**Background**

A firm builds and rents out indexing tables and feed units. Each has one horizontal axis, driven through a toothed belt. The units run two shifts, move between workshops and get little care. The firm needs a 200 V AC servo motor that arrives with its belt pulley, its mounting and a way to tension the belt.

**Goals**

- 850 W: 5.39 N m continuous at 1500 rpm, 15.2 N m peak, speeds up to 2500 rpm, from an amplifier giving 6.2 A continuous and 17 A peak.
- Cogging below 5% of rated torque, for slow indexing.
- 8192 pulses a turn, with index and pole signals, on 5 V and at most 0.35 A.
- Shaft load of 490 N across at the belt and 98 N along; bearings for 20,000 h.
- At least 18 mm of adjustment in belt centre distance.
- Shaft seal and position sensor replaceable without taking out the rotor.
- A mid-priced product, 3,000 a year.

**Constraints**

- The bare motor fits the standard 130 mm servo face: pilot 110 h7, four 9 mm holes on a 145 mm circle, shaft 19 h6 ending 58 mm ahead.
- The machine offers four M8 holes, in pairs 121 and 36 mm apart, with 166 mm between the pairs. The motor's axis stands 78 mm from the wider pair. The larger driven pulley lies beyond the narrower pair. A lug outside the wider pair has a 9 mm hole on the centreline, 9.5 mm from the machine's face.
- Belt: 8 mm pitch, round-toothed, 40 mm wide, centred 47.5 mm ahead of the motor's face.
- Receptacles MS3102A18-10P and 20-29P, facing away from the driven pulley.
- Room: 280 mm behind the face, 160 mm high; from the axis, 125 mm toward the driven pulley and 120 mm opposite, cable plugs not counted. Mass up to 18 kg.
- Rooms to 40 °C, with oil mist, dust and splashes, and no forced air. Nothing to hold with power off.
- The maker is a motor works with machining, presswork, winding and assembly, and regular suppliers of castings, extrusions, sintered parts, mouldings, cut sheet, electronics and coatings.

**Design reasoning**

**What the belt asks of the shaft**

I start at the belt, because the 490 N limit sets the smallest pulley. At 15.2 N m the belt's working pull is the torque over the pitch radius. With 24 teeth of 8 mm pitch the radius is 30.6 mm and the pull 497 N, over the limit before any tension is set. With 29 teeth it is 36.9 mm and 412 N. That leaves 78 N, or 39 N in the slack run at peak torque. I take 29 teeth; the tension window is narrow, and the belt has yet to be tried in it.

The front bearing's centre lies 18.5 mm behind the motor's face and the rear one's 164.5 mm further back. The belt pulls 66 mm ahead of the front bearing, which therefore carries 490 × 230.5/164.5 = 687 N. With 98 N of thrust and 90 N of spring preload, a 6205 sees about 0.56 × 687 + 2 × 188 = 760 N. Its 14 kN rating then gives some 69,000 h at 1500 rpm. The shaft is C45. Its highest nominal bending stress is at the 22 mm seal seat: 26.9 N m over 1045 mm³, or 26 MPa. A notch factor of 3 at the step makes that 77 MPa, where C45 bears about 250 MPa in rotating bending.

**Torque without a fan**

The rated torque is wanted at 1500 rpm, so a small fast motor would need a gearbox, with its backlash. I drive directly, with a permanent-magnet rotor. Rare-earth magnets would shorten the stack, but ferrite already fits: the motor ends 247 mm behind its face, where 280 is allowed. I won't pay to save length that nobody needs.

The rotor has eight poles and the stator 24 slots, in a stack 110 mm long. Each phase has four coils of 39 turns in series. I estimate 1.0 N m per ampere cold and 0.9 warm. Warm, 6.2 A gives 5.6 N m and 17 A gives 15.3 N m, so the peak has almost no margin. At 2500 rpm the cold motor generates 1.0 × 262/√3 = 151 V between lines, which leaves the 200 V amplifier room to push current.

With 24 slots and eight poles, cogging repeats every 15 degrees. I split the magnets into two rings and set them 7.5 degrees apart, so that the main pulses oppose each other. One sintered core does this without a second die: its poles stand 3.75 degrees off its keyway, and the second core goes on turned over. The ribs that space the magnets are pressed in with it. Each 47 g magnet pulls outward with about 105 N at 2500 rpm; glue and a 0.3 mm glass band hold it.

The laminations are 0.5 mm electrical steel. At 220 to a motor, a progressive die is the obvious process. The slot liners are cut from PET laminate and folded hot. The coils lie in two tiers, with sleeves and notched papers between phases.

**Getting heat out and keeping oil out**

At about 1.0 ohm a phase, the cold winding gives off 3 × 6.2² × 1.0 = 115 W, and more when warm. A cast housing would need draft along 186 mm: at one degree that is 3.2 mm a side, to be turned out of the bore again. An extruded 6063 profile has straight fins, a nearly finished bore and the four tie-rod holes in one section. Its corners are hollowed so that the M8 heads on the 145 mm circle can be reached.

The stator is shrunk in with 0.09 mm as drawn; the limits allow from 0.14 mm down to none. Over a 60 K rise aluminium outgrows steel by 116 × 11e-6 × 60 = 0.077 mm, so the grip nearly vanishes when hot, and at the loose limit a gap of that size opens. A nose on every lamination takes the torque, and retaining compound and a land in the bore steady the stack. Whether the compound holds across that gap is to be tested; if not, the fit must be tighter.

Both brackets are die-cast A380, with stock only on machined faces. At 3,000 a year the dies replace a lot of milling. The front bearing is clamped and locates the shaft. The rear 6204 slides against a wave washer, so heat can't load the pair. Gaskets, sealant and a lip seal close the motor.

**A sensor that ignores the motor's growth**

I could fix the code disc straight to the motor shaft and the detector to the bracket. The detector accepts a gap of 0.2 to 0.8 mm, and I aim for 0.5. Over about 200 mm, a 60 K rise shifts the disc by 0.13 mm, and the length errors of shaft, housing and brackets come on top. So the encoder gets two small bearings of its own and its gap is set inside the unit. Its hollow spindle sits on a 1:10 cone with one M4 screw. A 0.3 mm stainless leaf spring stops its housing from turning and yields in the other directions.

The cone lets the spindle be set to the poles at any angle. Direct current holds the rotor, a slotted driver turns the spindle, and the screw is tightened.

**Moving the motor to tension the belt**

A fixed motor with an idler would need another pulley and bearing, and would have to take up some 36 mm of belt for 18 mm of centre distance. A sliding plate uses the machine's own holes. Mine is 19 mm steel, flame-cut and milled, with four slots of 30 × 9 mm that give 21 mm of travel. An M8 screw through the machine's lug pulls on its edge. The thread is 30 mm deep, so a screw that starts 5 mm in follows the whole travel. When the belt runs against its rear flange, its edge is only 5 mm from the plate; grooves 4.5 mm deep make that 9.5 mm.

The pulley is 6061, turned, with milled grooves and stamped steel flanges. It is shrunk on by 0.04 mm, so that reversing torque can't hammer the key. About 0.013 mm of that goes in a 60 K rise, and the key backs it up. Even 0.02 mm presses with about 40 MPa over the bore's 32 mm length, and carries some 80 N m against 15.2. A cap and an M6 screw hold it endwise.

**Leads, assembly and service**

The power leads pass through a bushed hole into a hollow block under the receptacle. A loop behind the winding pays out 60 mm, so the contacts are soldered in the open. The earth lead ends on a bare spot of the housing inside the block. The encoder's wires are soldered at both ends, because its main board gets too hot for small connectors: eight run between its two boards, and fourteen from the main board to the receptacle on the rear cover. With the cover held 45 mm back and 40 mm aside, the fourteen reach some 40 mm out through its hole, so these contacts too are soldered in the open. A bead of epoxy on each board, not yet in the model, is to keep the wires from flexing at their joints. Bearings, seal, magnets, receptacles, disc, detector and fasteners are bought. Nothing has to be held with the power off, so there is no brake.

The housing is shrunk over the wound stator and the leads are drawn out while the rear is open. The rotor follows with the front bracket already on it, then the tie rods and rear bracket. The connector block, encoder and cover come next, and plate and pulley last. For service, the encoder comes off from the rear once the cover is open and the fourteen wires are unsoldered from the receptacle. The seal comes out from the front, but the shrunk pulley has to be warmed and pulled first, and the key lifted out.

**Check against the brief**

- Torque and current: not shown. Warm, the estimate leaves under 4% at 6.2 A and under 1% at 17 A. The torque constant has to be computed with saturation, and tested; if it falls short, the stack must grow into the 33 mm of room left. Continuous torque at 40 °C: to be tested.
- 2500 rpm: the motor generates 151 V without load, which leaves room; the torque available at that speed is to be tested.
- Cogging: estimated under 3%; to be tested.
- Position signals: the disc and detector give the 8192 pulses, index and pole signals, but the main board's chips have yet to be chosen. The 0.35 A limit is to be worked out with them, and tested.
- Shaft loads: met in the shaft, at 77 MPa with the notch against about 250; the cast front bracket is to be tested, and so is whether 39 N in the slack run keeps the belt from jumping teeth at peak torque; if it doesn't, the pulley needs more teeth. Bearing life: met for fatigue, 69,000 h against 20,000; grease life when warm is to be tested.
- Adjustment: met, 21 mm against 18.
- Seal and sensor: met, with the pulley's removal and fourteen soldered joints as the price.
- Motor face, shaft, machine holes, belt position and receptacles: met, with pilot 110 h7, four 9 mm holes on 145 mm, shaft 19 h6 ending at 58 mm, slots centred on the machine's holes, teeth centred at 47.5 mm, and both receptacles facing away from the driven pulley.
- Room: met, at 247 mm behind the face, 140 mm high, 112 mm toward the driven pulley and 106 mm opposite; the ends of the travel make these 122.5 of 125 and 116.7 of 120.
- Mass: about 16 kg of the 18 allowed, met by estimate.
- Sealing against oil, dust and splashes: to be tested.
- Price: not costed; parts and labour at 3,000 a year have to be priced before release.

The weak spot I watch most is the encoder's main board. I expect about 100 °C there at rated torque in a 40 °C room, so the emitter and detector are 125 °C grades, and the board's chips, which are not drawn, must be too. JST GH connectors would let its wires be unplugged, but they are rated only to 85 °C, 15 °C short. So the wires are soldered in, and must be a 125 °C grade, which the model doesn't name yet.

design.py (build123d, millimetres) builds the pieces and their assembly, and ends with product, the parts list, where each made piece names the folder of its shop programs. Its other words: bodies: what moves as one, the first standing still; joins: how the copies of a body hold; joints: a tree, each at 0 in the pose drawn; cables: drawn only; order: each copy with the way it comes from, and how far; show: about six seconds of the product at work; stands: false if it is held, hung or bolted down; mounted: what a wall, door or bench holds; in_place: wound, tied or threaded where it sits; carries: the load of its use; yearly: how many are made in a year; spec: the ratings, loads, sizes and flows of such a product; drives: what moves each axis; tolerances: datums, sizes and fits that matter, by piece. Part 1 of 3:

FILE: design.py
"""AC servo motor, 850 W, 130 flange, with its tensioning plate and timing pulley.

Pieces on the motor's axis are built along z, which points to the pulley; their -X is the side of the receptacles,
but for shaft and pulley, which stand half a turn on.
The encoder's pieces and its cover are built with z pointing to the rear.
"""

import functools
import math

from build123d import *


AXIS_HEIGHT = 70
STOCK = 0.5  # on the machined faces of die castings
LEAD_IN = 0.5
CLEAR = {2: 2.4, 3: 3.4, 4: 4.5, 5: 5.5, 8: 9}
PITCH = {2: 0.4, 3: 0.5, 4: 0.7, 5: 0.8, 6: 1, 8: 1.25}

# Mounting face: the 130 square servo flange, with pilot 110 h7 and four holes on a circle of 145
FLANGE, FLANGE_T, FLANGE_CORNERS = 130, 12, 165
PILOT_D, PILOT_H, PILOT_PLAY, PILOT_RIM = 110, 6, 0.02, 4.5
PILOT_LIMITS = (-0.035, 0)  # h7
BOLT_CIRCLE = 145

# Finned housing
HOUSING_L, HOUSING_HALF, ARM_HALF, CORE_R = 186, 64.5, 39.5, 62
FIN_W, EDGE_FIN_W, FIN_ROOT_R = 2.2, 2.4, 0.6
TOP_FINS = (0, 5.1, 11.2, 17.4, 24.3, 31.5)  # the underside and the far side mirror these
BAND_HALF, SIDE_FIN = 27.5, 32.6
SERRATION_PITCH, SERRATION_W, SERRATION_DEPTH, WALL_SERRATIONS, CORNER_SERRATIONS = 1.5, 1.1, 0.4, 9, 7
HOUSING_BORE, EXTRUDED_BORE, STOP_BORE = 116, 114.6, 114.8
TIE_X, TIE_Y, TIE_HOLE, TIE_L, TIE_TIP = 56.3, 28.5, 5.8, 205, -5.5  # the holes are extruded, to ISO 273 coarse
TIE_RIDGE = 61  # the floor of the groove over each tie rod: the ring that grips the stator is closed on both sides of the rod
TIE_THREAD, TIE_DRILLED = 7.8, 9.2  # blind, so that the flange stays tight
SPIGOT_L, SPIGOT_PLAY, SPIGOT_WALL = 5, 0.06, 4.5
LEAD_HOLE, LEAD_OFF, LEAD_ANGLE = 10, 4.5, 135  # under the connector block, from its middle
EARTH_SEAT_D, EARTH_SEAT_DEPTH, EARTH_OFF, EARTH_ANGLE = 10, 0.3, 8, -45  # a bare spot face beside it
HOUSING_END = -FLANGE_T - HOUSING_L
LABEL_L, LABEL_H, LABEL_T, LABEL_AT = 68, 48, 0.2, -82

# Stator: 24 slots, 8 poles
SHEET, SHEETS, STACK_FRONT = 0.5, 220, -44
STACK_L = SHEET * SHEETS
STACK_REAR = STACK_FRONT - STACK_L
STATOR_BORE, SHRINK_FIT = 75, 0.09
STATOR_LIMITS = (0.035, 0.14)  # over the housing's bore, so that the stack is never loose in its H7
NOSE_W, NOSE_TIP, NOSE_PLAY = 6, 59.7, 0.2  # a nose on each lamination keys the stack in the housing
SLOTS, TOOTH_W, SLOT_MOUTH, SLOT_TOP, SLOT_FLOOR = 24, 3.6, 2.6, 38.7, 51
SEAMS, SEAM_R = 4, 1.5  # grooves for the stack's weld seams
LINER_T, CUFF = 0.25, 3
WEDGE_T, WEDGE_LAP, WEDGE_R = 0.5, 3.5, 1  # a U whose legs lap inside the liner
COIL_SPAN, COILS, TURNS, WIRE = 3, 12, 39, 1.12  # the copper fills half of a lined slot
OUTER_TURN_R, OUTER_TURN_Z = (51.4, 55.9), (4, 17)  # the end turns lie in two tiers
INNER_TURN_R, INNER_TURN_Z = (42.5, 52), (18, 25)
PAPER_R, SLEEVE_Z, SLEEVE_PLAY = (40, 54.5), (0.5, 17.8), 0.2  # a paper lies between the tiers, and sleeves where one passes the other

# Rotor
POLES, MAGNET_T, MAGNET_L, MAGNET_ARC, MAGNETS_IN_ROW = 8, 8, 54.5, 39, 2
SKEW = 180 / SLOTS  # the two rings of magnets stand half a slot apart, so that their cogging cancels
CORE_D, CORE_BORE, CORE_L, BAND_T = 57, 32, STACK_L / MAGNETS_IN_ROW, 0.3
CORE_RIB_W, CORE_RIB_H, CORE_LAND = 2.7, 1.2, 0.3  # ribs space the magnets
BALANCE_D, BALANCE_T = 72, 4
CORE_FIT, BALANCE_FIT = 0.03, 0.09  # aluminium loses 0.03 of its fit when hot
BALANCE_BORE = CORE_BORE + CORE_FIT - BALANCE_FIT

# Bearings (bore, outside, width) and the seal
FRONT_BEARING, REAR_BEARING, ENCODER_BEARING = (25, 52, 15), (20, 47, 14), (15, 24, 5)
FRONT_BEARING_Z, REAR_BEARING_Z = -26, -190  # their rear faces
BEARING_FIT, SLIDING_FIT = 0.01, 0.02
SEAT_LIMITS = (0.002, 0.011)  # k5, on the shaft
SEAL_D, SEAL_OD, SEAL_W = 22, 35, 7
WAVE_H, ENCODER_WAVE_H = 2.2, 1.2
REAR_WAVE, ENCODER_WAVE = (46.6, 39.2, 0.6, WAVE_H), (23.6, 20.4, 0.25, ENCODER_WAVE_H)  # outside, inside, sheet, working height
WAVE_FREE, ENCODER_WAVE_FREE, WAVE_INTO = 3.2, 2, 0.15  # each is drawn only this far into bearing and seat
SNAP_T, SNAP_W, SNAP_GAP, SNAP_GROOVE, SNAP_SLOT = 1, 1.75, 3, 14.4, 1.1  # snap ring SW 15
CIRCLIP_T, CIRCLIP_GROOVE, CIRCLIP_SLOT = 1.2, 23.9, 1.3  # DIN 471, 25

# Shaft: the end is 19 h6 x 40 with a DIN 6885 key and an M6 centre hole
SHAFT_D, SHAFT_UNDER, SHAFT_END, SHAFT_SHOULDER = 19, 0.01, 58, 18
SHAFT_LIMITS = (-0.013, 0)  # h6
KEY_W, KEY_L, KEY_AT, KEY_DEPTH, KEY_HUB_DEPTH = 6, 25, 34, 3.5, 2.8
END_THREAD, END_DRILLED, END_SINK = 14, 18, 8
COLLAR_D, COLLAR_L, FRONT_NECK_D, REAR_NECK_D = 37, 4, 31, 26
SEAL_STEP, TAIL_D = -7.4, 12
TAPER_D, TAPER_Z, TAPER_L, TAPER = 9.25, -203, 14, 1 / 10
TAIL_THREAD, TAIL_DRILLED, TAIL_SINK = 10.5, 13.5, 5.2  # M4

# Front bracket
FRONT_FACE, WEB_T, RIB_T, RIBS = 3, 4, 3, 6
SEAL_FLOOR, SEAL_LIP_D, RELIEF_D, RELIEF_Z, FRONT_HUB_D = -4.5, 28, 44, -7.5, 60
HUB_CORE, HUB_CORE_Z = (21, 26.5), -5  # a groove that thins the hub
RETAINER_SCREW_R, RETAINER_BOSS_D = 32, 11
POCKET_DEPTH, POCKET_WALL = 8.5, 3.5  # the flange is cored from its face
RETAINER_D, RETAINER_T, NIP = 74, 7.94, 0.15  # the bearing stands proud of the hub, so that the retainer clamps it

# Rear bracket
REAR_T = 4
REAR_HUB_D, REAR_FLOOR_T, REAR_HOLE, REAR_RECESS_D = 56, 3.8, 26, 46
MOUNT_R, MOUNT_D, MOUNT_H, MOUNT_ANGLES = 44, 8, 12, (45, 225)
COVER_SCREW_X, COVER_SCREW_Y, COVER_BOSS_D, COVER_BOSS_H = 24, 50, 8, 12
M4_THREAD, M4_DRILLED = 8.5, 11

# Encoder cover
COVER_L, COVER_HALF, COVER_CORE_R, COVER_WALL, EDGE_R = 43, 65, 62.5, 3, 1
GASKET_T, GASKET_GAP, GASKET_W, GASKET_EYE = 2, 1.6, 3.1, 9.1  # the bosses meet at 20% of squeeze
WELL_D, WELL_DEPTH = 9, 5.5  # for the heads of its screws
COVER_MOUTH = HOUSING_END - REAR_T - GASKET_GAP
PAD_OUT, PAD_W, PAD_HOLE = 67.5, 39, 29.5

# Receptacles, MIL-DTL-5015 MS3102A: (flange, hole pitch, thread, contacts' diameter)
POWER_SHELL, ENCODER_SHELL = (34.9, 26.97, 28.58, 2.4), (38.1, 29.36, 31.75, 1.6)
POWER_AT, ENCODER_AT = -179, -226.5
SHELL_FLANGE_T, SHELL_FRONT, SHELL_REAR, SHELL_WALL, SHELL_PITCH, SHELL_TURNS = 3.2, 19, 7, 2.4, 1.41, 8
CONTACT_TIP, CONTACT_CUP = 18, 11
SHELL_GASKET_T, SHELL_GASKET_GAP, BLOCK_GASKET_T, BLOCK_GASKET_GAP = 0.8, 0.65, 1, 0.8
BLOCK_H, BLOCK_W, BLOCK_R, BLOCK_DRAFT, BLOCK_BORE = 18, 39, 5.5, 5, 27
BLOCK_FOOT, FOOT_T, FOOT_R, FOOT_BLEND = 45, 1.5, 8.5, 2.8
BUSH_IN, BUSH_WALL, BUSH_PLAY, BUSH_COLLAR_R = 7.8, 1.2, 0.3, 6.2
BLOCK_OUT = HOUSING_HALF + BLOCK_GASKET_GAP
POWER_OUT = BLOCK_OUT + BLOCK_H + SHELL_GASKET_GAP
ENCODER_OUT = PAD_OUT + SHELL_GASKET_GAP

# Encoder, measured rearward from the face of its housing
# It rides on the motor's shaft, on two bearings of its own; a leaf spring holds its housing against turning, and yields every other way.
ENCODER_T, ENCODER_D, EAR_D, EAR_Z = 5, 77, 11, -7
LEAF_T, LEAF_BORE, LEAF_D, LEAF_LUG, LEAF_ARM, LEAF_EYE, ALIGN_ANGLE = 0.3, 35, 52, 12, 2.5, 10, 5
ENCODER_FACE = HOUSING_END - REAR_T - MOUNT_H - LEAF_T + EAR_Z
ENCODER_HUB_D, ENCODER_HUB_Z, ENCODER_HOLE, ENCODER_LAND = 31, -14, 20, 2.5
DISC_D, DISC_BORE, DISC_T, DISC_Z, DISC_HUB_D, DISC_HUB_T, RING_SEAT_D = 56, 12, 1, 3.1, 22, 2.6, 17.5  # the disc runs 0.5 from the array
SPINDLE_TIP, SPINDLE_END, CONE_END = -16.5, 8, -3  # it ends under the main board, so that nothing turns among the wires behind that
SPINDLE_SLOT, SPINDLE_SLOT_DEPTH, SPINDLE_WELL_D, SPINDLE_WELL_Z = 2.5, 2, 7.5, 4  # a driver for slotted nuts turns it to the poles, and twists it off the cone
TRACK_R = 23  # the middle of the disc's tracks, below the axis
HOLDER_BORE, HOLDER_WALL, HOLDER_H, COLUMN_R, COLUMN_D = 60, 1.6, 8, 33.5, 7
BRIDGE_W, EMITTER_Z, TUBE_D = 14, 12, 8.2
EMITTER_D, EMITTER_L, EMITTER_RIM_D, EMITTER_RIM_T, LENS_D, LENS_H = 4.7, 4.6, 5.4, 0.4, 4.2, 1.2  # TO-18, with a lens in its cap
MAIN_D, MAIN_T, MAIN_FLAT, MAIN_SCREW_HOLE, MAIN_HOLE = 76, 1.6, 36, 3.2, 13
DETECTOR_W, DETECTOR_FROM, DETECTOR_TO, DETECTOR_T = 22, 14, 45, 0.8
DETECTOR_SCREW_X, DETECTOR_SCREW_HOLE = 8, 2.2
ARRAY, RETICLE = (6, 10, 1.4), (3, 4, 0.4)  # the reticle's field, 2 x 3.4, lies inside the emitter's beam
WAY, SIGNAL_WAYS, DETECTOR_WAYS = 1.25, 14, 8  # wires soldered to the boards, which get too hot for small connectors
PADS_IN, LAP = 2, 3  # from the main board's edge; and along the detector board, which lies on metal and so has no holes for them
DETECTOR_PINS = ("A", "B", "Z", "+5V", "GND", "U", "V", "W")
EMITTER_PADS, EMITTER_LEADS = ((-1.27, -14.5), (1.27, -14.5)), 4

# Tensioning plate; its far lower corner mirrors the upper one
PLATE_T, PLATE_HALF, PLATE_NEAR, PLATE_FAR, PLATE_CORNER = 19, 70, 99, 112, 4
PLATE_BORE = PILOT_D + 0.05  # F7
STEP_X, STEP_Y, STEP_R, END_HALF, END_R = 54, 57, 7, 24, 6
SLOT_L, SLOT_W = 30, 9
NEAR_SLOT, FAR_SLOT, FAR_HOLE = (-78, 60.5), (88, 18), 88
BELT_GROOVE, BELT_GROOVE_DEPTH, BELT_GROOVE_R = (31, 52), 4.5, 1.5
PLATE_SINK, JACK_SINK = 9, 10
JACK_THREAD, JACK_DRILLED = 30, 35  # the jack screw follows the slots' whole travel

# Pulley for an H8M belt, with the grooves of ISO 13050 for 28 to 89 teeth
TEETH, BELT_PITCH, CORD_HEIGHT, TEETH_Z, TEETH_L = 29, 8, 0.686, 24, 47
PULLEY_OD = round(TEETH * BELT_PITCH / math.pi - 2 * CORD_HEIGHT, 2)
GROOVE_R, GROOVE_DEPTH, GROOVE_FLANK, TOOTH_TIP_R = 2.63, 3.6, 7, 1
RIM_D, RIM_T, RIM_SEAT, RIM_FLARE, LIP_D, LIP_T = 83, 1.9, 62.6, 10, 64, 0.7
RECESS_D, RECESS_Z = 50, 50
HUB_D, HUB_FIT, HUB_LEAD_IN = 34, 0.04, 0.3  # the fit carries the reversing torque, and the key backs it
HUB_BORE = SHAFT_D - SHAFT_UNDER - HUB_FIT
CAP_D, CAP_T, CAP_GAP, CAP_HOLE, CAP_SINK = 22, 4, 0.3, 6.6, 13.5


def polar(r, angle):
    return r * math.cos(math.radians(angle)), r * math.sin(math.radians(angle))


def corners(x, y):
    return [(x, y), (-x, y), (-x, -y), (x, -y)]


def lean(depth, degrees=1.5):
    return abs(depth) * math.tan(math.radians(degrees))


MOTOR_BOLTS = [polar(BOLT_CIRCLE / 2, 45 + 90 * k) for k in range(4)]
TIE_RODS = corners(TIE_X, TIE_Y)
RETAINER_SCREWS = [(0, RETAINER_SCREW_R), (0, -RETAINER_SCREW_R)]
COVER_SCREWS = corners(COVER_SCREW_X, COVER_SCREW_Y)
MOUNTS = [polar(MOUNT_R, a) for a in MOUNT_ANGLES]
EARS = MOUNTS  # the encoder faces the other way, so that its ears lie midway between the mounts
LEADS, EARTH = polar(LEAD_OFF, LEAD_ANGLE), polar(EARTH_OFF, EARTH_ANGLE)
COLUMNS = [polar(COLUMN_R, 45 + 90 * k) for k in range(4)]
DETECTOR_SCREWS = [(DETECTOR_SCREW_X, -TRACK_R), (-DETECTOR_SCREW_X, -TRACK_R)]
POWER_SCREWS = corners(POWER_SHELL[1] / 2, POWER_SHELL[1] / 2)
ENCODER_SCREWS = corners(ENCODER_SHELL[1] / 2, ENCODER_SHELL[1] / 2)
POWER_CONTACTS = [polar(5.6, 45 + 90 * k) for k in range(4)]  # insert 18-10
ENCODER_CONTACTS = [polar(9.7, 15 + 30 * k) for k in range(12)] + [polar(4.6, 72 * k) for k in range(5)]  # the 17 pins of insert 20-29, set in two rings
PLATE_HOLES = [*MOTOR_BOLTS, (FAR_HOLE, 0)]
PLATE_SLOTS = [(x, side * y) for x, y in (NEAR_SLOT, FAR_SLOT) for side in (1, -1)]
UP = (Align.CENTER, Align.CENTER, Align.MIN)
DOWN = (Align.CENTER, Align.CENTER, Align.MAX)


def outline(points, plane=Plane.XY):
    """A face through the points; a third number rounds that corner."""
    with BuildSketch() as sketch:
        with BuildLine():
            Polyline(*[p[:2] for p in points], close=True)
        make_face()
        for x, y, r in [p for p in points if len(p) == 3]:
            fillet(sketch.vertices().sort_by_distance((x, y, 0))[0], r)
    face = sketch.face()
    return plane * (face if face.normal_at().Z > 0 else -face)


def sharp_corners(wire):
    edges = wire.order_edges()
    return [wire.vertices().sort_by_distance(a @ 1)[0] for a, b in zip(edges, edges[1:] + edges[:1]) if (a % 1).dot(b % 0) < 0.99]


def section(points):
    """Half of a round piece, as (radius, z)."""
    return outline(points, Plane.XZ)


def tapped(d, thread, drilled):
    """A blind tapped hole below z = 0, with the rest of its tap drill and the drill's point."""
    r = (d - PITCH[d]) / 2
    with BuildPart() as hole:
        revolve(section([(0, 0), (d / 2, 0), (d / 2, -thread), (r, -thread), (r, -drilled), (0, -drilled - lean(r, 20))]), Axis.Z)
    return hole.part


def cross(half, core_r, z=0, inset=0):
    """The motor's cross-shaped outline."""
    with BuildSketch() as sketch:
        Rectangle(2 * (half - inset), 2 * (ARM_HALF - inset))
        Rectangle(2 * (ARM_HALF - inset), 2 * (half - inset))
        Circle(core_r - inset)
        fillet([v for v in sketch.vertices() if max(abs(v.X), abs(v.Y)) < half - inset - 1], 3 + inset)
        fillet([v for v in sketch.vertices() if max(abs(v.X), abs(v.Y)) > half - inset - 1], EDGE_R + 2 * bool(inset))
    return Pos(0, 0, z) * sketch.face()


# ---------------------------------------------------------------- housing and brackets


@functools.cache
def housing_profile():
    edge_fin = ARM_HALF - EDGE_FIN_W / 2
    with BuildSketch() as profile:
        Circle(CORE_R)
        RectangleRounded(2 * HOUSING_HALF, 2 * BAND_HALF, FIN_ROOT_R)
        with Locations(*{(side * x, 0) for x in TOP_FINS for side in (1, -1)}):
            SlotOverall(2 * HOUSING_HALF, FIN_W, rotation=90)
        with Locations((0, SIDE_FIN), (0, -SIDE_FIN)):
            SlotOverall(2 * HOUSING_HALF, FIN_W)
        with PolarLocations(edge_fin, 4):
            SlotOverall(2 * HOUSING_HALF, EDGE_FIN_W, rotation=90)
        Rectangle(2 * TIE_RIDGE, 2 * SIDE_FIN)
        fillet([v for v in profile.vertices() if min(abs(math.hypot(v.X, v.Y) - CORE_R), abs(abs(v.X) - TIE_RIDGE)) < 1e-4], FIN_ROOT_R)
        # serrations in the four channels that the flange's screws are reached through
        wall = [HOUSING_HALF - EDGE_FIN_W - SERRATION_PITCH * k for k in range(WALL_SERRATIONS)]
        step = math.degrees(SERRATION_PITCH / CORE_R)
        arc = [45 + 90 * q + step * (k - (CORNER_SERRATIONS - 1) / 2) for q in range(4) for k in range(CORNER_SERRATIONS)]
        with Locations(*[Location(p, 0 if p[0] > 0 else 180) for y in wall for p in corners(ARM_HALF, y)], *[Location(polar(CORE_R, a), a) for a in arc]):
            Polygon((-SERRATION_DEPTH, 0), (0.1, -0.6 * SERRATION_W), (0.1, 0.6 * SERRATION_W), align=None, mode=Mode.SUBTRACT)
        Circle(EXTRUDED_BORE / 2, mode=Mode.SUBTRACT)
        with Locations(*TIE_RODS):
            Circle(TIE_HOLE / 2, mode=Mode.SUBTRACT)
        RectangleRounded(NOSE_TIP + 2 * NOSE_PLAY, NOSE_W + NOSE_PLAY, 0.5, align=(Align.MIN, Align.CENTER), mode=Mode.SUBTRACT)
    return profile.face()


STOP_Z = STACK_REAR + FLANGE_T
STATOR_STOP = [(HOUSING_BORE / 2, STOP_Z), (STOP_BORE / 2, STOP_Z - 1.4), (STOP_BORE / 2, STOP_Z - 2.6), (HOUSING_BORE / 2, STOP_Z - 3.2)]  # a land that the stack seats on


def make_housing():
    r = HOUSING_BORE / 2
    with BuildPart() as housing:
        extrude(housing_profile(), HOUSING_L, dir=(0, 0, -1))
        bore = [(r + LEAD_IN, 0), (r, -LEAD_IN), *STATOR_STOP, (r, LEAD_IN - HOUSING_L), (r + LEAD_IN, -HOUSING_L)]
        revolve(section([(0, 0), *bore, (0, -HOUSING_L)]), Axis.Z, mode=Mode.SUBTRACT)
        band = Plane((-HOUSING_HALF, 0, POWER_AT + FLANGE_T), x_dir=(0, 0, 1), z_dir=(-1, 0, 0))
        with BuildSketch(band):
            with Locations(LEADS):
                Circle(LEAD_HOLE / 2)
            with Locations(EARTH):
                Circle(4 / 2)
            with Locations(*POWER_SCREWS):
                Circle(3 / 2)
        extrude(amount=r / 2 - HOUSING_HALF, mode=Mode.SUBTRACT)
        with BuildSketch(band):
            with Locations(EARTH):
                Circle(EARTH_SEAT_D / 2)
        extrude(amount=-EARTH_SEAT_DEPTH, mode=Mode.SUBTRACT)
    return housing.part


SPIGOT_R = (HOUSING_BORE - SPIGOT_PLAY) / 2
PILOT_R = (PILOT_D - PILOT_PLAY) / 2
FRONT_SHOULDER = FRONT_BEARING_Z + FRONT_BEARING[2]
FRONT_HUB_END = FRONT_BEARING_Z + NIP
# turned faces of the front bracket, each from its free end
FRONT_BORE = [(FRONT_BEARING[1] / 2 + LEAD_IN, FRONT_HUB_END), (FRONT_BEARING[1] / 2, FRONT_HUB_END + LEAD_IN), (FRONT_BEARING[1] / 2, FRONT_SHOULDER),
              (RELIEF_D / 2, FRONT_SHOULDER), (RELIEF_D / 2, RELIEF_Z), (SEAL_LIP_D / 2, RELIEF_Z), (SEAL_LIP_D / 2, SEAL_FLOOR)]
SEAL_SEAT = [(SEAL_OD / 2 + LEAD_IN, FRONT_FACE), (SEAL_OD / 2, FRONT_FACE - 3 * LEAD_IN), (SEAL_OD / 2, SEAL_FLOOR)]  # the seal is changed from outside
FRONT_SPIGOT = [(SPIGOT_R - LEAD_IN, -FLANGE_T - SPIGOT_L), (SPIGOT_R, LEAD_IN - FLANGE_T - SPIGOT_L), (SPIGOT_R, -FLANGE_T), (FLANGE_CORNERS / 2 + 1, -FLANGE_T)]
FRONT_PILOT = [(PILOT_R - LEAD_IN, PILOT_H), (PILOT_R, PILOT_H - LEAD_IN), (PILOT_R, 0), (FLANGE_CORNERS / 2 + 1, 0)]


@functools.cache
def cast_front_bracket():
    hub_end, ring_end, back, web = FRONT_HUB_END - STOCK, -FLANGE_T - SPIGOT_L, -FLANGE_T - STOCK, FRONT_FACE - WEB_T
    seat, relief, seal, lip = (d / 2 - STOCK for d in (FRONT_BEARING[1], RELIEF_D, SEAL_OD, SEAL_LIP_D))
    rim, ring = PILOT_D / 2 - PILOT_RIM, HOUSING_BORE / 2 - SPIGOT_WALL
    with BuildPart() as casting:
        with BuildSketch(Plane.XY.offset(STOCK)):
            Rectangle(FLANGE, FLANGE)
            Circle(FLANGE_CORNERS / 2, mode=Mode.INTERSECT)
        extrude(amount=back - STOCK, taper=1)
        Cylinder(ring + 2, 3 * FLANGE_T, mode=Mode.SUBTRACT)
        revolve(section([
            (seal + 0.1, FRONT_FACE), (seal - 0.3, SEAL_FLOOR + STOCK), (lip - 0.1, SEAL_FLOOR + STOCK), (lip + 0.1, RELIEF_Z - STOCK), (relief - 0.1, RELIEF_Z - STOCK),
            (relief + 0.1, FRONT_SHOULDER - STOCK), (seat - 0.4, FRONT_SHOULDER - STOCK), (seat + 0.2, hub_end), (FRONT_HUB_D / 2, hub_end),
            (FRONT_HUB_D / 2 + lean(hub_end, 2), web, 1.5), (ring - lean(ring_end, 2.5), web, 1.5), (ring, ring_end), (SPIGOT_R + STOCK - 0.1, ring_end), (SPIGOT_R + STOCK + 0.1, back),
            (SPIGOT_R + STOCK + 0.1, STOCK), (PILOT_R + STOCK + 0.1, STOCK), (PILOT_R + STOCK - 0.1, PILOT_H + STOCK), (rim + 0.3, PILOT_H + STOCK), (rim, FRONT_FACE, 1),
            (HUB_CORE[1], FRONT_FACE), (HUB_CORE[1] - 0.5, HUB_CORE_Z, 1.5), (HUB_CORE[0] + 0.5, HUB_CORE_Z, 1.5), (HUB_CORE[0], FRONT_FACE)]), Axis.Z)
        with BuildSketch(Plane.XY.offset(web + 1)):
            with PolarLocations((FRONT_HUB_D / 2 + ring) / 2, RIBS):
                Rectangle(ring - FRONT_HUB_D / 2 + 3, RIB_T + 1)
        extrude(amount=-FLANGE_T, taper=2.5)
        with Locations(*[(x, y, hub_end) for x, y in RETAINER_SCREWS]):
            Cone(RETAINER_BOSS_D / 2 - 0.7, RETAINER_BOSS_D / 2, web + 1 - hub_end, align=UP)
        with BuildSketch(Plane.XY.offset(STOCK)) as pockets:
            Rectangle(FLANGE - 2 * POCKET_WALL, FLANGE - 2 * POCKET_WALL)
            Circle(PILOT_D / 2 + POCKET_WALL - 1, mode=Mode.SUBTRACT)
            with Locations(*TIE_RODS):
                Rectangle(2 * FLANGE_T, 5 + 2 * POCKET_WALL - 2, mode=Mode.SUBTRACT)
            with PolarLocations(BOLT_CIRCLE / 2, 4, 45):  # bosses, each tied to the pilot by a rib
                SlotCenterPoint((FLANGE_T, 0), (0, 0), CLEAR[8] + 2 * POCKET_WALL - 1, mode=Mode.SUBTRACT)
                Rectangle(BOLT_CIRCLE - PILOT_D, RIB_T, mode=Mode.SUBTRACT)
            fillet(pockets.vertices(), 1.5)
        extrude(amount=-POCKET_DEPTH, taper=3.5, mode=Mode.SUBTRACT)
        with Locations(*[(x, y, back) for x, y in MOTOR_BOLTS]):
            Cone(CLEAR[8] / 2 - 1, CLEAR[8] / 2 - 0.3, STOCK - back, align=UP, mode=Mode.SUBTRACT)
        with Locations(*[(x, y, back) for x, y in TIE_RODS]):
            Cone(1.9, 1.5, TIE_DRILLED, align=UP, mode=Mode.SUBTRACT)
        with Locations(*[(x, y, hub_end) for x, y in RETAINER_SCREWS]):
            Cone(1.8, 2.6, FRONT_FACE - hub_end, align=UP, mode=Mode.SUBTRACT)
    return casting.part


def make_front_bracket():
    with BuildPart() as bracket:
        add(cast_front_bracket())
        beyond, hub = FRONT_BEARING_Z - 1, RETAINER_SCREW_R + RETAINER_BOSS_D
        revolve(section([(0, beyond), (hub, beyond), (hub, FRONT_HUB_END), *FRONT_BORE, *SEAL_SEAT[::-1], (0, FRONT_FACE)]), Axis.Z, mode=Mode.SUBTRACT)
        revolve(section([(FRONT_SPIGOT[0][0], beyond), *FRONT_SPIGOT, (FRONT_SPIGOT[-1][0], beyond)]), Axis.Z, mode=Mode.SUBTRACT)
        revolve(section([(hub, PILOT_H + 1), (hub, PILOT_H), *FRONT_PILOT, (FRONT_PILOT[-1][0], PILOT_H + 1)]), Axis.Z, mode=Mode.SUBTRACT)
        with Locations(*MOTOR_BOLTS):
            Hole(CLEAR[8] / 2)
        with Locations(*RETAINER_SCREWS):
            Hole(CLEAR[5] / 2)
        with Locations(*[Location((x, y, -FLANGE_T), (180, 0, 0)) for x, y in TIE_RODS]):
            add(tapped(5, TIE_THREAD, TIE_DRILLED), mode=Mode.SUBTRACT)
    return bracket.part


# the rear bracket's origin lies on the housing's end
REAR_HUB_END = REAR_BEARING_Z + REAR_BEARING[2] - HOUSING_END
REAR_FLOOR = REAR_BEARING_Z - WAVE_H - HOUSING_END
REAR_SEAT_R = (REAR_BEARING[1] + SLIDING_FIT) / 2
REAR_BORE = [(REAR_SEAT_R + LEAD_IN, REAR_HUB_END), (REAR_SEAT_R, REAR_HUB_END - LEAD_IN), (REAR_SEAT_R, REAR_FLOOR), (REAR_HOLE / 2, REAR_FLOOR), (REAR_HOLE / 2, REAR_FLOOR - REAR_FLOOR_T)]
REAR_SPIGOT = [(SPIGOT_R - LEAD_IN, SPIGOT_L), (SPIGOT_R, SPIGOT_L - LEAD_IN), (SPIGOT_R, 0), (math.hypot(HOUSING_HALF, ARM_HALF) + 1, 0)]


@functools.cache
def cast_rear_bracket():
    hub_end, under, ring = REAR_HUB_END + STOCK, REAR_FLOOR - REAR_FLOOR_T, HOUSING_BORE / 2 - SPIGOT_WALL
    seat, hole = REAR_SEAT_R - STOCK, REAR_HOLE / 2 - STOCK
    with BuildPart() as casting:
        extrude(cross(HOUSING_HALF, CORE_R, STOCK), -REAR_T - STOCK, taper=2)
        Cylinder(ring + 2, 3 * REAR_T, mode=Mode.SUBTRACT)
        revolve(section([
            (hole - 0.2, under), (hole + 0.1, REAR_FLOOR + STOCK), (seat - 0.4, REAR_FLOOR + STOCK), (seat + 0.2, hub_end), (REAR_HUB_D / 2, hub_end),
            (REAR_HUB_D / 2 + lean(hub_end, 2), 0, 1.5), (ring - 0.4, 0, 1.5), (ring, SPIGOT_L), (SPIGOT_R + STOCK - 0.1, SPIGOT_L), (SPIGOT_R + STOCK + 0.1, STOCK),
            (SPIGOT_R + STOCK + 0.1, -REAR_T), (REAR_RECESS_D / 2 + 2, -REAR_T), (REAR_RECESS_D / 2, under, 1.5)]), Axis.Z)
        with BuildSketch(Plane.XY.offset(-1)):
            with PolarLocations((REAR_HUB_D / 2 + ring) / 2, RIBS):
                Rectangle(ring - REAR_HUB_D / 2 + 3, RIB_T + 0.5)
        extrude(amount=SPIGOT_L, taper=3)
        with Locations(*[(x, y, -REAR_T) for x, y in MOUNTS]):
            Cone(MOUNT_D / 2, MOUNT_D / 2 + lean(MOUNT_H, 2), MOUNT_H + STOCK, align=DOWN)
        with Locations(*[(x, y, -REAR_T) for x, y in COVER_SCREWS]):
            Cone(COVER_BOSS_D / 2, COVER_BOSS_D / 2 + lean(COVER_BOSS_H, 2), COVER_BOSS_H + STOCK, align=DOWN)
    return casting.part


def make_rear_bracket():
    with BuildPart() as bracket:
        add(cast_rear_bracket())
        beyond, hub = REAR_HUB_END + 1, REAR_HUB_D / 2 + 2
        revolve(section([(0, beyond), (hub, beyond), (hub, REAR_HUB_END), *REAR_BORE, (0, REAR_BORE[-1][1])]), Axis.Z, mode=Mode.SUBTRACT)
        revolve(section([(REAR_SPIGOT[0][0], beyond), *REAR_SPIGOT, (REAR_SPIGOT[-1][0], beyond)]), Axis.Z, mode=Mode.SUBTRACT)
        tops = [(x, y, -REAR_T - MOUNT_H) for x, y in MOUNTS] + [(x, y, -REAR_T - COVER_BOSS_H) for x, y in COVER_SCREWS]
        with Locations(*[Location(top, (180, 0, 0)) for top in tops]):
            Cylinder(MOUNT_D / 2 + 0.5, 1, align=UP, mode=Mode.SUBTRACT)
            add(tapped(4, M4_THREAD, M4_DRILLED), mode=Mode.SUBTRACT)
        with Locations(*TIE_RODS):
            Hole(CLEAR[5] / 2)
    return bracket.part


PAD_Z = COVER_MOUTH - ENCODER_AT
COVER_BOSS_Z = COVER_BOSS_H - GASKET_GAP
WELL_Z = COVER_L - WELL_DEPTH
COVER_BOSS_WAIST = (COVER_BOSS_Z + WELL_Z) / 2


@functools.cache
def cast_cover():
    roof = COVER_L - COVER_WALL
    with BuildPart() as casting:
        extrude(cross(COVER_HALF, COVER_CORE_R, -STOCK), COVER_L + STOCK, taper=0.8)
        chamfer(casting.faces().sort_by(Axis.Z)[-1].edges(), 0.3)
        with BuildSketch(Plane.XY.offset(-STOCK)):  # the pad of the encoder's receptacle
            with Locations((PAD_OUT + STOCK + lean(PAD_Z, 0.8), 0)):
                Rectangle(2 * COVER_WALL + 2, PAD_W + 1, align=(Align.MAX, Align.CENTER))
        extrude(amount=PAD_Z + PAD_W / 2 + STOCK, taper=0.8)
        extrude(cross(COVER_HALF, COVER_CORE_R, -STOCK, COVER_WALL), roof + STOCK, taper=1.4, mode=Mode.SUBTRACT)
        fillet([e for e in casting.edges() if abs(e.bounding_box().min.Z - roof) < 1e-3 and e.bounding_box().size.Z < 1e-3], 1.2)
        with Locations(*[(x, y, COVER_BOSS_Z - STOCK) for x, y in COVER_SCREWS]):
            Cone(COVER_BOSS_D / 2, COVER_BOSS_D / 2 + 1, roof + 1 - COVER_BOSS_Z, align=UP)
        with Locations(*[(x, y, WELL_Z - COVER_WALL) for x, y in COVER_SCREWS]):
            Cone(WELL_D / 2 + 2.3, WELL_D / 2 + 2.6, WELL_DEPTH + 1, align=UP)
        with Locations(*[(x, y, WELL_Z) for x, y in COVER_SCREWS]):
            Cone(WELL_D / 2, WELL_D / 2 + 0.3, WELL_DEPTH, align=UP, mode=Mode.SUBTRACT)
        with Locations(*[(x, y, COVER_BOSS_WAIST) for x, y in COVER_SCREWS]):  # cored from both ends
            Cone(CLEAR[4] / 2 - 0.1, CLEAR[4] / 2 + 0.35, WELL_Z - COVER_BOSS_WAIST, align=UP, mode=Mode.SUBTRACT)
            Cone(CLEAR[4] / 2 + 0.35, CLEAR[4] / 2 - 0.1, COVER_BOSS_WAIST - COVER_BOSS_Z + STOCK, align=DOWN, mode=Mode.SUBTRACT)
    return casting.part


def make_cover():
    with BuildPart() as cover:
        add(cast_cover())
        split(bisect_by=Plane.XY)
        with Locations(*[(x, y, COVER_BOSS_Z) for x, y in COVER_SCREWS]):
            Cylinder(COVER_BOSS_D / 2 + 0.5, 1, align=DOWN, mode=Mode.SUBTRACT)
        split(bisect_by=Plane.YZ.offset(PAD_OUT), keep=Keep.BOTTOM)
        with BuildSketch(Plane((PAD_OUT, 0, PAD_Z), x_dir=(0, 1, 0), z_dir=(1, 0, 0))):
            Circle(PAD_HOLE / 2)
            with Locations(*ENCODER_SCREWS):
                Circle(3 / 2)
        extrude(amount=-4 * COVER_WALL, mode=Mode.SUBTRACT)
    return cover.part


def make_cover_gasket():
    with BuildPart() as gasket:
        with BuildSketch():
            add(cross(HOUSING_HALF, CORE_R))
            add(cross(HOUSING_HALF, CORE_R, 0, GASKET_W), mode=Mode.SUBTRACT)
            with Locations(*[Location(p, math.copysign(90, p[1])) for p in COVER_SCREWS]):  # ears that locate it on the bosses
                Circle(GASKET_EYE / 2 + GASKET_W)
                Rectangle(HOUSING_HALF - COVER_SCREW_Y - 1, GASKET_EYE + 2 * GASKET_W, align=(Align.MIN, Align.CENTER))
                Circle(GASKET_EYE / 2, mode=Mode.SUBTRACT)
        extrude(amount=GASKET_T)
    return gasket.part


BLOCK_FOOT_BORE = BLOCK_BORE + 2 * lean(BLOCK_H, 2.5)


def make_block():
    with BuildPart() as block:
        with BuildSketch():
            RectangleRounded(BLOCK_FOOT, BLOCK_FOOT, FOOT_R)
        extrude(amount=FOOT_T, taper=2)
        with BuildSketch(Plane.XY.offset(FOOT_T)):
            RectangleRounded(BLOCK_W, BLOCK_W, BLOCK_R)
        extrude(amount=BLOCK_H - FOOT_T, taper=BLOCK_DRAFT)
        fillet(block.faces().filter_by(Plane.XY).sort_by(Axis.Z)[1].inner_wires()[0].edges(), FOOT_BLEND)
        Cone(BLOCK_FOOT_BORE / 2, BLOCK_BORE / 2, BLOCK_H, align=UP, mode=Mode.SUBTRACT)
        with Locations(*[(x, y, BLOCK_H / 2) for x, y in POWER_SCREWS]):  # cored from both ends
            Cone(CLEAR[3] / 2, CLEAR[3] / 2 + 0.3, BLOCK_H / 2, align=UP, mode=Mode.SUBTRACT)
            Cone(CLEAR[3] / 2 + 0.3, CLEAR[3] / 2, BLOCK_H / 2, align=DOWN, mode=Mode.SUBTRACT)
    return block.part


def make_block_gasket():
    with BuildPart() as gasket:
        with BuildSketch():
            RectangleRounded(BLOCK_FOOT, BLOCK_FOOT, FOOT_R)
            Circle(BLOCK_BORE / 2, mode=Mode.SUBTRACT)
            with Locations(*POWER_SCREWS):
                Circle(CLEAR[3] / 2, mode=Mode.SUBTRACT)
        extrude(amount=BLOCK_GASKET_T)
    return gasket.part


BUSH_R, BUSH_THROAT = (LEAD_HOLE - BUSH_PLAY) / 2, BUSH_WALL - BUSH_IN


def make_bush():
    """It keeps the leads off the edges of the housing's hole."""
    r = BUSH_R - BUSH_WALL
    with BuildPart() as bush:
        revolve(section([(r + 0.1, -BUSH_IN), (BUSH_R - 0.15, -BUSH_IN), (BUSH_R, 0), (BUSH_COLLAR_R, 0), (BUSH_COLLAR_R - 0.1, BUSH_WALL), (r, BUSH_WALL, 1), (r - 0.2, BUSH_THROAT)]), Axis.Z)
    return bush.part


def make_label():
    with BuildPart() as label:
        with BuildSketch():
            RectangleRounded(LABEL_L, LABEL_H, EDGE_R)
        extrude(amount=LABEL_T)
    return label.part


def make_retainer():
    with BuildPart() as retainer:
        with BuildSketch():
            Circle(RETAINER_D / 2)
            Circle(RELIEF_D / 2, mode=Mode.SUBTRACT)
            with Locations(*RETAINER_SCREWS):
                Circle(5 / 2, mode=Mode.SUBTRACT)
        extrude(amount=RETAINER_T)
    return retainer.part


# ---------------------------------------------------------------- stator

SLOT_ANGLE = 360 / SLOTS


def slot_half(x, inset=0):
    """Half the width of the slot that lies along x, between teeth with parallel sides."""
    a = math.radians(SLOT_ANGLE / 2)
    return x * math.tan(a) - (TOOTH_W / 2 + inset) / math.cos(a)


SLOT_MIDDLE = (SLOT_FLOOR + TOOTH_W / 2) / (1 + math.sin(math.radians(SLOT_ANGLE / 2)))  # of its round floor


def slot_room(top, inset=0):
    r = SLOT_FLOOR - inset - SLOT_MIDDLE
    u, v = polar(r, 90 + SLOT_ANGLE / 2)
    with BuildSketch() as room:
        with BuildLine():
            Polyline((SLOT_MIDDLE + u, v), (top, slot_half(top, inset)), (top, -slot_half(top, inset)), (SLOT_MIDDLE + u, -v))
            ThreePointArc((SLOT_MIDDLE + u, -v), (SLOT_MIDDLE + r, 0), (SLOT_MIDDLE + u, v))
        make_face()
    return room.face()


def stator_slot():
    with BuildSketch() as slot:
        add(slot_room(SLOT_TOP))
        with Locations((SLOT_TOP, 0)):
            Rectangle(2 * (SLOT_TOP - STATOR_BORE / 2 + 1), SLOT_MOUTH)
    return slot.face()


STATOR_OD = HOUSING_BORE + SHRINK_FIT
SEAM_ANGLES = [45 + SLOT_ANGLE / 2 + 360 / SEAMS * k for k in range(SEAMS)]


def make_stator_lamination():
    with BuildPart() as lamination:
        with BuildSketch():
            Circle(STATOR_OD / 2)
            RectangleRounded(NOSE_TIP, NOSE_W, 0.8, align=(Align.MIN, Align.CENTER))
            Circle(STATOR_BORE / 2, mode=Mode.SUBTRACT)
            with PolarLocations(0, SLOTS):
                add(stator_slot(), mode=Mode.SUBTRACT)
            with Locations(*[polar(STATOR_OD / 2, a) for a in SEAM_ANGLES]):
                Circle(SEAM_R, mode=Mode.SUBTRACT)
        extrude(amount=SHEET)
    return lamination.part


def make_liner():
    with BuildPart() as liner:
        with BuildSketch():
            add(slot_room(SLOT_TOP))
            add(slot_room(SLOT_TOP - 1, LINER_T), mode=Mode.SUBTRACT)
        extrude(amount=STACK_L / 2 + CUFF, both=True)
    return liner.part


WEDGE_TIP = SLOT_TOP + WEDGE_LAP


def wedge_room(inset=0):
    """What lies within the wedge's outer face, or `inset` further in."""
    top, r = SLOT_TOP + inset, WEDGE_R - inset
    near, far = slot_half(top, LINER_T + inset), slot_half(WEDGE_TIP, LINER_T + inset)
    return outline([(WEDGE_TIP, far), (top, near, r), (top, -near, r), (WEDGE_TIP, -far)])


def make_wedge():
    with BuildPart() as wedge:
        with BuildSketch():
            add(wedge_room())
            add(wedge_room(WEDGE_T), mode=Mode.SUBTRACT)
        extrude(amount=STACK_L / 2 + CUFF, both=True)
    return wedge.part


FLOOR_R = SLOT_FLOOR - SLOT_MIDDLE
SLEEVE_BACK = polar(SLOT_MIDDLE, SLOT_ANGLE / 2)[0] + FLOOR_R


def sleeve_half(x, out=0):
    """Half the width over two neighbouring slots that lie about x."""
    a = math.radians(SLOT_ANGLE)
    return x * math.tan(a) - (TOOTH_W / 2 - out) / math.cos(a)


def sleeve_room(out=0):
    back, r = SLEEVE_BACK + out, FLOOR_R + out
    near, far = sleeve_half(SLOT_TOP, out), sleeve_half(back, out)
    return outline([(SLOT_TOP, -near), (back, -far, r), (back, far, r), (SLOT_TOP, near)])


def make_phase_sleeve():
    """It laps the cuffs of two liners, and parts the inner coils' sides from the outer coil that arches round them."""
    with BuildPart() as sleeve:
        with BuildSketch():
            add(sleeve_room(LINER_T))
            add(sleeve_room(), mode=Mode.SUBTRACT)
        extrude(amount=SLEEVE_Z[1] - SLEEVE_Z[0])
    return sleeve.part


def make_phase_paper():
    """It covers the outer tier; the sleeves stand in its notches."""
    with BuildPart() as paper:
        with BuildSketch():
            Circle(PAPER_R[1])
            Circle(PAPER_R[0], mode=Mode.SUBTRACT)
            with PolarLocations(0, COILS // 2):
                add(sleeve_room(LINER_T + SLEEVE_PLAY), mode=Mode.SUBTRACT)
        extrude(amount=LINER_T)
    return paper.part


def coil(high, outer):
    """Two sides in their slots and an end turn beyond each face of the stack; the turns are drawn as one bundle"""
    half = COIL_SPAN * SLOT_ANGLE / 2
    inside, outside = OUTER_TURN_R if outer else INNER_TURN_R
    ends = half + SLOT_ANGLE / 3
    with BuildPart() as bundle:
        with BuildSketch():
            with PolarLocations(0, 2, -half, 4 * half):
                add(slot_room(WEDGE_TIP, LINER_T))
                add(wedge_room(WEDGE_T))
        extrude(amount=STACK_L / 2 + high[1] - 2, both=True)
        for side in (1, -1):
            z0, z1 = (side * (STACK_L / 2 + z) for z in high)
            revolve(Rot(0, 0, -ends) * section([(inside, z0, 1.8), (outside, z0, 1.8), (outside, z1, 1.8), (inside, z1, 1.8)]), Axis.Z, 2 * ends)
            if outer:  # it is pushed back over the yoke, to let the other coils pass
                for a in (-half, half):
                    knee = [(INNER_TURN_R[0], z0), (inside + 2, z0 + side), (inside + 2, z1 - side * 0.5), (INNER_TURN_R[0], z1 - side * 0.5, 3)]
                    extrude(Rot(0, 0, a) * section(knee), slot_half(SLOT_TOP, LINER_T), both=True)
    return bundle.part


def make_outer_coil():
    return coil(OUTER_TURN_Z, True)


def make_inner_coil():
    return coil(INNER_TURN_Z, False)


# ---------------------------------------------------------------- rotor

COLLAR_Z = STACK_FRONT + BALANCE_T
SEAT_END = STACK_REAR - BALANCE_T - 2
SHAFT_REAR = TAPER_Z - TAPER_L
STACK_MIDDLE = STACK_FRONT - STACK_L / 2
KEYWAYS = [(SHAFT_D, KEY_AT), (CORE_BORE, STACK_MIDDLE)]  # (the seat's diameter, z); the second clocks both cores
# the shaft's steps from the pulley's end: (diameter, from, to)
SHAFT_STEPS = [(SHAFT_D - SHAFT_UNDER, SHAFT_END, SHAFT_SHOULDER), (SEAL_D, SHAFT_SHOULDER, SEAL_STEP), (FRONT_BEARING[0] + BEARING_FIT, SEAL_STEP, FRONT_BEARING_Z),
               (FRONT_NECK_D, FRONT_BEARING_Z, COLLAR_Z + COLLAR_L), (COLLAR_D, COLLAR_Z + COLLAR_L, COLLAR_Z), (CORE_BORE + CORE_FIT, COLLAR_Z, SEAT_END),
               (REAR_NECK_D, SEAT_END, REAR_BEARING_Z + REAR_BEARING[2]), (REAR_BEARING[0] + BEARING_FIT, REAR_BEARING_Z + REAR_BEARING[2], REAR_BEARING_Z - 1),
               (TAIL_D, REAR_BEARING_Z - 1, TAPER_Z)]
SMALL_LEAD_IN = 0.3


def cone_r(z):
    """The radius of the encoder's cone, z ahead of the flange."""
    return (TAPER_D + TAPER * (z - TAPER_Z)) / 2


SHAFT_CONE = [(cone_r(z), z) for z in (TAPER_Z, SHAFT_REAR + SMALL_LEAD_IN)]


def shaft_contour(ground=(), stock=0):
    """(radius, z) from the pulley's end, with a lead-in wherever a part slides on, and stock on the diameters to be ground."""
    points, widest = [], max(SHAFT_STEPS)
    for d, a, b in SHAFT_STEPS:
        r, nose = d / 2 + stock * (d in ground), d / 2 - LEAD_IN
        lead = (r - nose) * (3 if d in (SEAL_D, CORE_BORE + CORE_FIT) else 1)
        points += [(nose, a), (r, a - lead)] if a >= widest[1] else [(r, a)]
        points += [(r, b + lead), (nose, b)] if b <= widest[2] else [(r, b)]
    return points + [(r + stock, z) for r, z in SHAFT_CONE] + [(SHAFT_CONE[-1][0] - SMALL_LEAD_IN, SHAFT_REAR)]


def make_shaft():
    with BuildPart() as shaft:
        revolve(section([(0, SHAFT_END), *shaft_contour(), (0, SHAFT_REAR)]), Axis.Z)
        with BuildSketch(Plane.XY.offset(FRONT_SHOULDER)):
            Circle(COLLAR_D / 2)
            Circle(CIRCLIP_GROOVE / 2, mode=Mode.SUBTRACT)
        extrude(amount=CIRCLIP_SLOT, mode=Mode.SUBTRACT)
        for d, z in KEYWAYS:
            with BuildSketch(Plane((d / 2 - KEY_DEPTH, 0, z), x_dir=(0, 0, 1), z_dir=(1, 0, 0))):
                SlotOverall(KEY_L, KEY_W)
            extrude(amount=KEY_W, mode=Mode.SUBTRACT)
        for end, hole, sink in ((Pos(0, 0, SHAFT_END), tapped(6, END_THREAD, END_DRILLED), END_SINK), (Location((0, 0, SHAFT_REAR), (180, 0, 0)), tapped(4, TAIL_THREAD, TAIL_DRILLED), TAIL_SINK)):
            with Locations(end):
                add(hole, mode=Mode.SUBTRACT)
                Cone(0, sink / 2, sink / 2 / math.tan(math.radians(30)), align=DOWN, mode=Mode.SUBTRACT)
    return shaft.part


GLUE_LINE = 0.03


def core_outline():
    """The poles stand half the skew from the keyway, so that a core that is turned over stands the whole skew from its fellow."""
    with BuildSketch() as plan:
        Circle(CORE_D / 2)
        with PolarLocations(CORE_D / 2, POLES, SKEW / 2 + 180 / POLES):
            RectangleRounded(2 * CORE_RIB_H, CORE_RIB_W, 0.5)
    return plan.face()


def core_hole(stock=0):
    with BuildSketch() as plan:
        Circle(CORE_BORE / 2 - stock)
        RectangleRounded(CORE_BORE / 2 + KEY_HUB_DEPTH, KEY_W + 0.05, 0.25, align=(Align.MIN, Align.CENTER))
    return plan.face()


def core(stock=0):
    """The iron behind one ring of magnets, with stock in its bore."""
    r = CORE_BORE / 2 + CORE_LAND
    with BuildPart() as iron:
        extrude(core_outline(), CORE_L)
        extrude(core_hole(stock), CORE_L, mode=Mode.SUBTRACT)
        with Locations((0, 0, 0), Location((0, 0, CORE_L), (180, 0, 0))):
            Cone(r + LEAD_IN, r, LEAD_IN, align=UP, mode=Mode.SUBTRACT)
    return iron.part


def make_core():
    return core()


def make_balancing_plate():
    """The holes that balance each rotor are left out"""
    with BuildPart() as plate:
        Cylinder(BALANCE_D / 2, BALANCE_T, align=UP)
        Hole(BALANCE_BORE / 2)
        chamfer(plate.faces().sort_by(Axis.Z)[-1].edges(), LEAD_IN)
    return plate.part


def make_magnet():
    r = CORE_D / 2
    with BuildPart() as magnet:
        revolve(Rot(0, 0, -MAGNET_ARC / 2) * section([(r + GLUE_LINE, 0), (r + MAGNET_T, 0), (r + MAGNET_T, MAGNET_L), (r + GLUE_LINE, MAGNET_L)]), Axis.Z, MAGNET_ARC)
    return magnet.part


def make_band():
    with BuildPart() as band:
        Cylinder(CORE_D / 2 + MAGNET_T + BAND_T, STACK_L, align=UP)
        Hole(CORE_D / 2 + MAGNET_T)
    return band.part


# ---------------------------------------------------------------- encoder

# the rear bearing lies flush with the face, against a land; beyond the land a wave washer presses on the front one
LAND_REAR = -ENCODER_BEARING[2]
LAND_FRONT = LAND_REAR - ENCODER_LAND
ENCODER_BEARINGS_Z = (LAND_REAR, LAND_FRONT - ENCODER_WAVE_H - ENCODER_BEARING[2])  # their front faces

ENCODER_SEAT_R = (ENCODER_BEARING[1] + SLIDING_FIT / 2) / 2
FRONT_SEAT = [(ENCODER_SEAT_R + SMALL_LEAD_IN, ENCODER_HUB_Z), (ENCODER_SEAT_R, ENCODER_HUB_Z + SMALL_LEAD_IN), (ENCODER_SEAT_R, LAND_FRONT), (ENCODER_HOLE / 2, LAND_FRONT)]
REAR_SEAT = [(ENCODER_SEAT_R + SMALL_LEAD_IN, 0), (ENCODER_SEAT_R, -SMALL_LEAD_IN), (ENCODER_SEAT_R, LAND_REAR), (ENCODER_HOLE / 2, LAND_REAR)]


@functools.cache
def cast_encoder_housing():
    seat, hole = ENCODER_SEAT_R - STOCK, ENCODER_HOLE / 2 - STOCK
    with BuildPart() as casting:
        with BuildSketch(Plane.XY.offset(STOCK)) as plan:
            Circle(ENCODER_D / 2)
            SlotCenterToCenter(2 * MOUNT_R, EAR_D + 1, rotation=MOUNT_ANGLES[0])
            with Locations((0, -DETECTOR_TO)):
                RectangleRounded(DETECTOR_W + 2, DETECTOR_TO, 2, align=(Align.CENTER, Align.MIN))
            fillet([v for v in plan.vertices() if abs(math.hypot(v.X, v.Y) - ENCODER_D / 2) < 1e-4], 2)
        extrude(amount=-ENCODER_T - STOCK, taper=3)
        with Locations(*[(x, y, -ENCODER_T) for x, y in EARS]):  # pads that keep the leaf spring clear of the plate
            Cone(EAR_D / 2 - 1, EAR_D / 2 - 0.7, STOCK - EAR_Z - ENCODER_T, align=DOWN)
        revolve(section([(0, -1), (0, ENCODER_HUB_Z - STOCK), (ENCODER_HUB_D / 2, ENCODER_HUB_Z - STOCK), (ENCODER_HUB_D / 2 + 0.4, -ENCODER_T, 1.2), (ENCODER_HUB_D / 2 + 3, -ENCODER_T), (ENCODER_HUB_D / 2 + 3, -1)]), Axis.Z)
        revolve(section([(0, STOCK), (seat + 0.2, STOCK), (seat - 0.2, LAND_REAR + STOCK), (hole - 0.1, LAND_REAR + STOCK), (hole + 0.2, LAND_FRONT - STOCK), (seat - 0.3, LAND_FRONT - STOCK),
                         (seat + 0.2, ENCODER_HUB_Z - STOCK), (0, ENCODER_HUB_Z - STOCK)]), Axis.Z, mode=Mode.SUBTRACT)
    return casting.part


def make_encoder_housing():
    with BuildPart() as housing:
        add(cast_encoder_housing())
        hub = LEAF_BORE / 2
        revolve(section([*FRONT_SEAT, *REAR_SEAT[::-1], (ENCODER_D, 0), (ENCODER_D, EAR_Z), (hub, EAR_Z), (hub, ENCODER_HUB_Z)]), Axis.Z, mode=Mode.INTERSECT)
        for d, points in ((4, EARS), (3, COLUMNS), (2, DETECTOR_SCREWS)):
            with Locations(*points):
                Hole(d / 2)
    return housing.part


LEAF_SLOTS = [polar(MOUNT_R, a + 90) for a in MOUNT_ANGLES]


def make_leaf():
    """Two parallel arms lead from a stiff ring to the encoder, and two across them to the mounts: each pair bends sideways and along the axis, but passes torque."""
    reach = EARS[0][0]
    with BuildPart() as leaf:
        with BuildSketch() as plan:
            Circle(LEAF_D / 2)
            with PolarLocations(0, 4):
                Polygon((0, -LEAF_LUG), (reach + LEAF_ARM / 2, -LEAF_LUG), (reach + LEAF_ARM / 2, reach), (reach - LEAF_ARM / 2, reach), (reach - LEAF_ARM / 2, 0), (0, 0), align=None)
            with Locations(*EARS):
                Circle(LEAF_EYE / 2)
            slots = [Edge.make_circle(MOUNT_R, start_angle=a + 90 - ALIGN_ANGLE, end_angle=a + 90 + ALIGN_ANGLE) for a in MOUNT_ANGLES]  # they trim the encoder's angle
            for slot in slots:
                SlotArc(slot, LEAF_EYE)
            fillet(sharp_corners(plan.face().outer_wire()), 1)
            for slot in slots:
                SlotArc(slot, CLEAR[4], mode=Mode.SUBTRACT)
            with Locations(*EARS):
                Circle(CLEAR[4] / 2, mode=Mode.SUBTRACT)
            Circle(LEAF_BORE / 2, mode=Mode.SUBTRACT)
        extrude(amount=LEAF_T)
    return leaf.part


SPINDLE_R, NECK_R = ENCODER_BEARING[0] / 2, DISC_BORE / 2 - 0.05  # the bearings' seat is js6, a light press: the cone and the heat swell it further
SNAP_Z = ENCODER_BEARINGS_Z[1] - SNAP_T
ENCODER_SHAFT = [(SPINDLE_R - SMALL_LEAD_IN, SPINDLE_TIP), (SPINDLE_R, SPINDLE_TIP + SMALL_LEAD_IN), (SPINDLE_R, 0), (RING_SEAT_D / 2, 0),
                 (RING_SEAT_D / 2, DISC_Z - DISC_HUB_T), (DISC_HUB_D / 2, DISC_Z - DISC_HUB_T), (DISC_HUB_D / 2, DISC_Z), (NECK_R, DISC_Z),
                 (NECK_R, SPINDLE_END - LEAD_IN), (NECK_R - LEAD_IN, SPINDLE_END)]
SPINDLE_CONE = [(cone_r(ENCODER_FACE - SPINDLE_TIP) + SMALL_LEAD_IN, SPINDLE_TIP), *[(cone_r(ENCODER_FACE - z), z) for z in (SPINDLE_TIP + SMALL_LEAD_IN, CONE_END)]]


def make_encoder_shaft():
    """It seats on the cone at any angle, and one screw draws it tight."""
    bore = [(SPINDLE_WELL_D / 2, SPINDLE_END), (SPINDLE_WELL_D / 2, SPINDLE_WELL_Z), (CLEAR[4] / 2, SPINDLE_WELL_Z), (CLEAR[4] / 2, CONE_END), *SPINDLE_CONE[::-1]]
    with BuildPart() as shaft:
        revolve(section(ENCODER_SHAFT + bore), Axis.Z)
        with BuildSketch(Plane.XY.offset(SNAP_Z)):
            Circle(DISC_HUB_D / 2)
            Circle(SNAP_GROOVE / 2, mode=Mode.SUBTRACT)
        extrude(amount=SNAP_SLOT, mode=Mode.SUBTRACT)
        with BuildSketch(Plane.XY.offset(SPINDLE_END)):
            Rectangle(DISC_HUB_D, SPINDLE_SLOT)
        extrude(amount=-SPINDLE_SLOT_DEPTH, mode=Mode.SUBTRACT)
    return shaft.part


def make_disc():
    with BuildPart() as disc:
        Cylinder(DISC_D / 2, DISC_T, align=UP)
        Hole(DISC_BORE / 2)
    return disc.part


BRIDGE_Z = HOLDER_H - HOLDER_WALL


def make_holder():
    r, slope = HOLDER_BORE / 2, lean(HOLDER_H, 1)
    with BuildPart() as holder:
        revolve(section([(r + slope, 0), (r + HOLDER_WALL + slope, 0), (r + HOLDER_WALL, HOLDER_H), (r, HOLDER_H)]), Axis.Z)
        with Locations(*COLUMNS):
            Cone(COLUMN_D / 2 - 0.3 + slope, COLUMN_D / 2 - 0.3, HOLDER_H, align=UP)
            Cone(CLEAR[3] / 2 + slope / 2, CLEAR[3] / 2 - slope / 2, HOLDER_H, align=UP, mode=Mode.SUBTRACT)
        with BuildSketch(Plane.XY.offset(BRIDGE_Z)):  # the bridge that carries the emitter over the disc
            with Locations((0, -r)):
                SlotCenterToCenter(2 * (r - TRACK_R), BRIDGE_W, rotation=90)
            Circle(r + HOLDER_WALL / 2, mode=Mode.INTERSECT)
        extrude(amount=HOLDER_WALL)
        with Locations((0, -TRACK_R, BRIDGE_Z)):
            Cone(TUBE_D / 2 + slope, TUBE_D / 2, EMITTER_Z - BRIDGE_Z, align=UP)
            Cone(EMITTER_D / 2 + slope, EMITTER_D / 2 + 0.02, EMITTER_Z - BRIDGE_Z, align=UP, mode=Mode.SUBTRACT)
        with Locations((0, -r, 0)):  # the detector board passes under the ring
            Box(DETECTOR_W + 1, BRIDGE_W, DETECTOR_T + 0.4, align=UP, mode=Mode.SUBTRACT)
    return holder.part
